**Background**

Frames for machines, benches and guards are built from aluminium construction profiles. Users often need one more thread after the frame is closed, when a slot can no longer be reached from the profile's end. They need an M5 slot nut that can be added at any point and stays there until its screw arrives.

**Goals**

- Goes in through the slot's mouth anywhere along a closed frame, and comes out again, by hand without tools, with at most 20 N.
- Stays where it is left without a screw, also in an upright profile, yet slides along with a push of 0.5 to 5 N.
- Stays seated while a screw is started against it with 5 N, also when the nut is reused.
- Takes 6 N m of tightening torque and a working pull of 2.5 kN, which is what the profile's lips carry.

**Constraints**

- Slot 8, grid 30: mouth 8.2 mm wide, lips 2.2 mm thick. The cavity is 16.5 mm wide, with upright walls for the first 1.5 mm under the lips, then narrowing at 45 degrees on each side. Its floor is 6.8 mm under the lips.
- Thread M5 x 0.8 to ISO 261, class 6H, for class 8.8 screws.
- Takes up at most 18 mm of slot length.
- The attached part must lie flat on the profile's face.
- Dry indoor use, handled with bare fingers.
- 1,000,000 a year, made by a small-metalware factory. Its saw cannot hold pieces this short, and there is no labour for adjusting nuts one by one.

---

**What the nut has to survive**

There are two very different load cases. With the screw tight, 6 N m on an M5 gives about 6 / (0.2 x 0.005) = 6,000 N of clamping force. That covers the 2.5 kN working pull, so I size the body for 6 kN. Without the screw, the nut weighs only about 5 g, or 0.05 N, and a spring has to hold it by friction. The spring's upper limit is the 5 N sliding push. Its lower limit is the 5 N push of a screw being started. The two cases should not share a load path: the spring must carry none of the clamping force.

**Getting a wide nut through a narrow mouth**

One way in is a short nut that drops through the mouth and turns a quarter about the screw's axis. It can be no more than 8 mm across the mouth, so a 5 mm hole leaves 3 mm of steel. Half the clamping force, 3,000 N, acts on a lever of about 3.2 mm between thread and lips, which makes 9,600 N mm. On a section 3 wide and 5 deep that is 770 MPa. Even filling the whole 6.8 mm depth it is over 400 MPa, with no room left for a spring. A knock could also turn it back in line with the mouth.

So I choose a long nut that goes in on its edge and rolls about its long axis. At 16 mm long it stays inside the 18 mm allowed, and the hole leaves 11 mm of steel. The same moment now gives 9,600 / (11 x 5² / 6) = 210 MPa, a little more where the countersink cuts in.

The body is 5 mm high overall and 11.5 mm wide over its rounded edges. On edge, 5 mm plus a thin spring passes the 8.2 mm mouth easily. The width is limited by the last moment of rolling in. The nut must sit aside until its trailing edge clears the lip, and its leading edge is then 11.5 - 4.1 = 7.4 mm from the slot's centre, with the wall at 8.25.

A plain rectangular block of that size does not fit. Its lower corners would be 4.2 mm under the lips and 5.75 mm from the centre, where the narrowing cavity is only 5.55 mm to a side. I therefore make the back one arc of radius 6.5, with a sloping flat on each side at 58 degrees to the shoulders. Each flat is 2 mm wide and blends into the arc with R2, so no edge meets the spring or the lip.

**Shoulders and guide step**

A step 7.8 mm wide sits in the 8.2 mm mouth with 0.4 mm of play. It lines the nut up and stops it turning with the screw. I keep it 0.8 mm high, because it has to dive under the lips while the nut rolls. Its top ends 1.4 mm below the profile's face, so the attached part lies flat.

The flat of each shoulder overlaps its lip by about 1.36 mm. Over 15.8 mm of length and two sides that gives 6,000 / 43 = 140 MPa on the aluminium, and about 165 MPa on the narrower side with the nut pushed across by its play.

The thread runs right through. Of the 5 mm height, the countersink takes 0.9 down to the 4.2 mm tap drill, and the round back up to 0.5, which leaves 3.6 mm, or 4.5 full turns. The countersink is 6 mm across at 90 degrees and leads the screw in.

**A spring that leaves the screw its path**

A spring fixed in the middle of the back would lie in the screw's way. I fix a flat leaf by its root to one sloping flat and let it run down and inwards. It needs no forming, because the flat's 58 degrees aims it. At 8.4 mm from root to tip it reaches 7.7 mm under the shoulders. The slot leaves it 6.8, so it is always bent by 0.9 mm. Its tips then press close to the thread's axis, so the push hardly tips the nut.

A U-shaped notch, 6 mm wide and 5 deep, lets the M5 screw through with 0.5 mm on each side. It leaves two tabs 5 mm wide, joined by a full-width root.

Thickness decides the rest. At 0.12 mm I estimate 7 N on the floor, to be tested on samples. Shoulders and tips both rub, and in a rough slot bare metal with a friction of 0.45 would take 2 x 0.45 x 7 = 6.3 N to slide, over the 5 N allowed. A softer leaf would cure that at the expense of the screw's start. So the rubbing faces are to get a dry lubricant film, which isn't in the model yet. It is specified for a friction of 0.1 to 0.25, and sliding then takes 2 x 0.1 x 7 = 1.4 N to 2 x 0.25 x 7 = 3.5 N. Force goes with the cube of thickness. A 0.15 leaf would press with 13.7 N and slide at up to 6.9 N, while a 0.10 leaf would press with only 4 N and give way to the screw.

Seated, the leaf is most stressed where it leaves the flat: 7 N x 4.6 mm over a section 16 wide and 0.12 thick is about 840 MPa. Rolling in bends it further, to an estimated 1,400 MPa. That calls for stainless spring steel 301 in its hardest temper, +C1900, with a yield of 1,700 MPa or more.

**Making a million**

The body has one section from end to end, so I have it cold drawn as profile bar in structural steel S355. Left as drawn, it yields at 450 MPa or more. A zinc casting would also give the shape at this volume, but it yields not far above the 210 MPa I need and creeps under a standing clamp load. Drawing asks for rounded long edges: 0.3 mm at the shoulders and 0.4 on the step. The saw cannot hold blanks this short, so a bar-fed automatic parts them off with a blade. They are then drilled from the flat step, countersunk, tapped, tumbled and barrel plated with 5 to 8 micrometres of nickel, thin enough for the thread still to take its gauge.

The leaf is stamped flat from strip, with its tabs along the rolling direction and its corners rounded to 0.8 mm. It is then tumbled and passivated.

A rivet has no room on a 2 mm flat, so I join the two with six laser spots, 0.6 mm across, in a row 0.6 mm from the root's edge. The bend starts 1.3 mm further on, so the seated leaf pries with 32 N mm / 1.3 mm = 25 N, about 4 N a spot. Rolling in may raise that to an estimated 7 N, so the welds are to be pull-tested on samples.

**Putting it together**

The body is plated and gauged first, since plating afterwards would trap solution under the leaf and could embrittle it. It goes into a nest, back up. The leaf is laid against stops with its notch centred on the hole and its root edge 0.5 mm below the shoulder, where the lip cannot clamp it. It is welded from that one open side. Soft pins through the hole then carry the nut past spray nozzles, which lay the film, an air-drying PTFE lacquer, on shoulders, flanks and leaf. The pins keep the thread bare, because a slippery thread would turn 6 N m into more clamping force than I size for. The film follows the welding, since it would spoil the welds. It costs a work step and some of the tightened nut's grip along the slot. Leaf height and screw passage are checked, and samples are tried in a real profile.

**Check against the brief**

- *In and out by hand, at most 20 N:* missed in a dry, rough slot. I estimate 6 to 14 N when the nut is laid over to about 30 degrees before it is pressed down. Pressed straight down in a rough slot it can wedge between lip and flank, and then needs a key in the hole to turn it. The film eases this, but I have no sum to show that it is enough. If the filmed nut still wedges when tried in a rough slot, its flanks must be reshaped before release, to a slope that the lip pushes round instead of gripping. That slope is still to be worked out, and the model below doesn't have it. Rolling it back out with fingers alone is to be tested.
- *Stays put, slides at 0.5 to 5 N:* missed as modelled, with 6.3 N for bare metal in a rough slot. The film has to be added, and its friction measured in a rough slot before release. Tightening and rolling in and out may wear the film, and worn bare the nut could take 6.3 N again, so reused nuts are to be measured too, and a film that wears through must be replaced by a tougher one. A new nut with the film slides at 1.4 to 3.5 N, which leaves room for a leaf that presses harder than I estimate. After a push to the floor it still holds with 2 x 0.1 x 5.5 = 1.1 N, against 0.05 N of weight.
- *5 N screw start, also on reuse:* to be tested. I expect 7 N when new and about 5.5 N after the nut has once been pushed to the floor, which sets the leaf slightly. That is only 0.5 N to spare, so the set is still to be worked out, and the leaf must be redrawn if it leaves less than 5 N.
- *6 N m and 2.5 kN:* met in the body, with about 220 MPa against 450, and 6 kN of clamp. The lips see up to 165 MPa, where 6063-T66 would yield at about 200; the profile's actual alloy is to be confirmed with the buyer.
- *Slot length:* met, 16 mm.
- *Attached part flat:* met, with 1.4 mm to spare.
- *Thread M5, class 6H:* to be gauged after plating.
- *Dry indoor use, bare fingers:* nickel and stainless suit it; the tumbled edges are to be tested by hand on samples.
- *Volume and labour:* the rate is to be tested in a pilot run; no step adjusts single nuts.

Two trade-offs remain. The leaf depends on a temper harder than ordinary 301 strip. The user must also choose the screw's length: it has to reach 6.4 mm below the profile's face to fill the thread, and stop short of the floor at 9.

design.py (build123d, millimetres) builds the pieces and their assembly, and ends with product, the parts list, where each made piece names the folder of its shop programs. Its other words: joins: how the copies of a body hold; lifted: off the floor for this move; flexible: thin and springy; order: each copy with the way it comes from, and how far; show: about six seconds of the product at work; part_of: the larger machine; limbs: a latch, tab or flap that bends as part of its piece; yearly: how many are made in a year; spec: the ratings, loads, sizes and flows of such a product.

FILE: design.py
"""Roll-in slot nut M5 with leaf spring, for aluminium profiles with slot 8."""
from math import acos, atan2, degrees

from build123d import *


# Body. It mates with profile slot B8: mouth 8.2, lips 2.2 thick, floor 9 under the face.
LENGTH = 16
HEIGHT = 5
BACK_R = 6.5
SHOULDER_SPAN = 12  # to the sharp corners; 11.5 over the rounded edges
EDGE_R = 0.3
LAND_ANGLE = 58  # to the shoulders; the back ends in lands 2 wide, one of which seats the leaf
LAND_R = 2  # blends each land into the back, so that no edge meets the leaf or the slot's lip
STEP_W = 7.8
STEP_H = 0.8
STEP_R = 0.4
STEP_ROOT_R = 0.1
END_R = 0.1  # tumbled edges of the cut ends
THREAD_D = 5  # ISO 261 M5, class 6H, drawn plain
THREAD_PITCH = 0.8
SINK_D = 6
BACK_Z = STEP_H - HEIGHT + BACK_R  # axis of the round back, above the shoulders

# Leaf spring. Free, it reaches 7.7 under the shoulders; the slot leaves it 6.8, which preloads it.
LEAF_T = 0.12  # holds the nut up with 7 N, and keeps the step in the mouth against a push of 10 N
LEAF_L = 8.4
LEAF_SETBACK = 0.6  # keeps the root clear of the slot's lip
CORNER_R = 0.8
NOTCH_W = 6  # the screw passes between the tabs
NOTCH_DEPTH = 5  # the tabs and the full-width root share the bending evenly
FLEX_AT = 2.2  # from the root's edge; the leaf bows over all its length beyond the land, here it hinges
FLEX_SEATED = 13  # swing that brings the tips up to the slot's floor
FLEX_ROLL_IN = 24  # swing that lets the body turn in under the lip

CLAMP_FORCE = 6000  # class 8.8 screw at 6 N m; it covers the working pull of 2500 N


def make_body():
    """Length of drawn bar along x, with the shoulders on z = 0 and the guide step above."""
    with BuildPart() as body:
        with BuildSketch(Plane.YZ) as section:
            with Locations((0, -HEIGHT / 2)):
                Trapezoid(SHOULDER_SPAN, HEIGHT, LAND_ANGLE, rotation=180)
            fillet(section.vertices().group_by(Axis.Y)[-1], EDGE_R)
            with Locations((0, BACK_Z)):
                Circle(BACK_R, mode=Mode.INTERSECT)
            fillet(section.vertices().group_by(Axis.Y)[0], LAND_R)
            Rectangle(STEP_W, STEP_H, align=(Align.CENTER, Align.MIN))
            fillet(section.vertices().sort_by_distance((0, 0, 0))[:2], STEP_ROOT_R)
            fillet(section.vertices().group_by(Axis.Y)[-1], STEP_R)
        extrude(amount=LENGTH / 2, both=True)
        fillet(body.faces().filter_by(Axis.X).edges(), END_R)
        with Locations((0, 0, STEP_H)):
            CounterSinkHole(THREAD_D / 2, SINK_D / 2, counter_sink_angle=90)
    return body.part


def make_leaf_spring():
    """Flat blank with the root's edge on the y axis and two tabs along +x, the rolling direction."""
    with BuildPart() as leaf:
        with BuildSketch() as blank:
            Rectangle(LEAF_L, LENGTH, align=(Align.MIN, Align.CENTER))
            with Locations((LEAF_L, 0)):
                SlotOverall(2 * NOTCH_DEPTH, NOTCH_W, mode=Mode.SUBTRACT)
            corners = blank.vertices().group_by(Axis.X)
            fillet(corners[0] + corners[-1], CORNER_R)
        extrude(amount=LEAF_T)
    return leaf.part


LEAF_SEAT = Location((0, SHOULDER_SPAN / 2, 0), (LAND_ANGLE - 180, 0, 90)) * Pos(LEAF_SETBACK, 0, 0)

TIP = (Pos(0, 0, -BACK_Z) * LEAF_SEAT * Pos(LEAF_L, 0, LEAF_T)).position
TILT = degrees(acos(BACK_R / TIP.length) - atan2(TIP.Y, -TIP.Z))
BODY_PLACE = Location((0, 0, BACK_R), (TILT, 0, 0)) * Pos(0, 0, -BACK_Z)
LEAF_PLACE = BODY_PLACE * LEAF_SEAT
SHOULDERS = Plane(BODY_PLACE)

if __name__ == "__main__":
    assembly = Compound(children=[
        BODY_PLACE * make_body(),  # Body-1
        LEAF_PLACE * make_leaf_spring(),  # Leaf spring-1
    ])

product = {
    "name": "Roll-in slot nut with leaf spring, slot 8, M5",
    "yearly": 1000000,
    "part_of": "aluminium profile frame",
    "pieces": {
        # The bar is S355J2C+C, left as drawn, with a yield of 450 MPa or more
        "Body": {"folder": "body", "material": "structural steel S355", "finish": "nickel"},
        # The strip is 1.4310 +C1900 to EN 10151, with a yield of 1700 MPa or more
        "Leaf spring": {"folder": "leaf_spring", "material": "stainless spring steel 301",
                        "finish": "stainless steel", "flexible": True},
    },
    # Six laser spot welds, 0.6 across, in a row 0.6 from the root's edge and 1.3 before the leaf bends
    "joins": [["Leaf spring-1", "Body-1", "weld"]],
    "limbs": [{"name": "leaf", "of": "Leaf spring-1",
               "box": [[FLEX_AT, -LENGTH, -1], [LEAF_L + 1, LENGTH, 1]],
               "at": list((LEAF_PLACE * Pos(FLEX_AT, 0, 0)).position), "axis": [-1, 0, 0],
               "range": [0, FLEX_ROLL_IN], "lifted": True}],
    "order": [{"put": ["Body-1"]},
              {"put": ["Leaf spring-1"], "from": list(Plane(LEAF_PLACE).z_dir), "travel": 10}],
    "show": [{"move": {"leaf": swing}, "seconds": 1.5} for swing in (FLEX_ROLL_IN, FLEX_SEATED, FLEX_ROLL_IN, 0)],
    "spec": {
        "size": [LENGTH, None, None],
        "grams": 4.7,
        "mates": [["Body-1", "slot nut B8", list(SHOULDERS.origin), list(SHOULDERS.z_dir)], ["Body-1", "M5"]],
        # The screw pulls on the thread and the profile's lips bear on the shoulders
        "loads": [{"on": "Body-1", "newtons": CLAMP_FORCE,
                   "way": list(SHOULDERS.z_dir), "at": list(SHOULDERS.origin)}],
    },
}
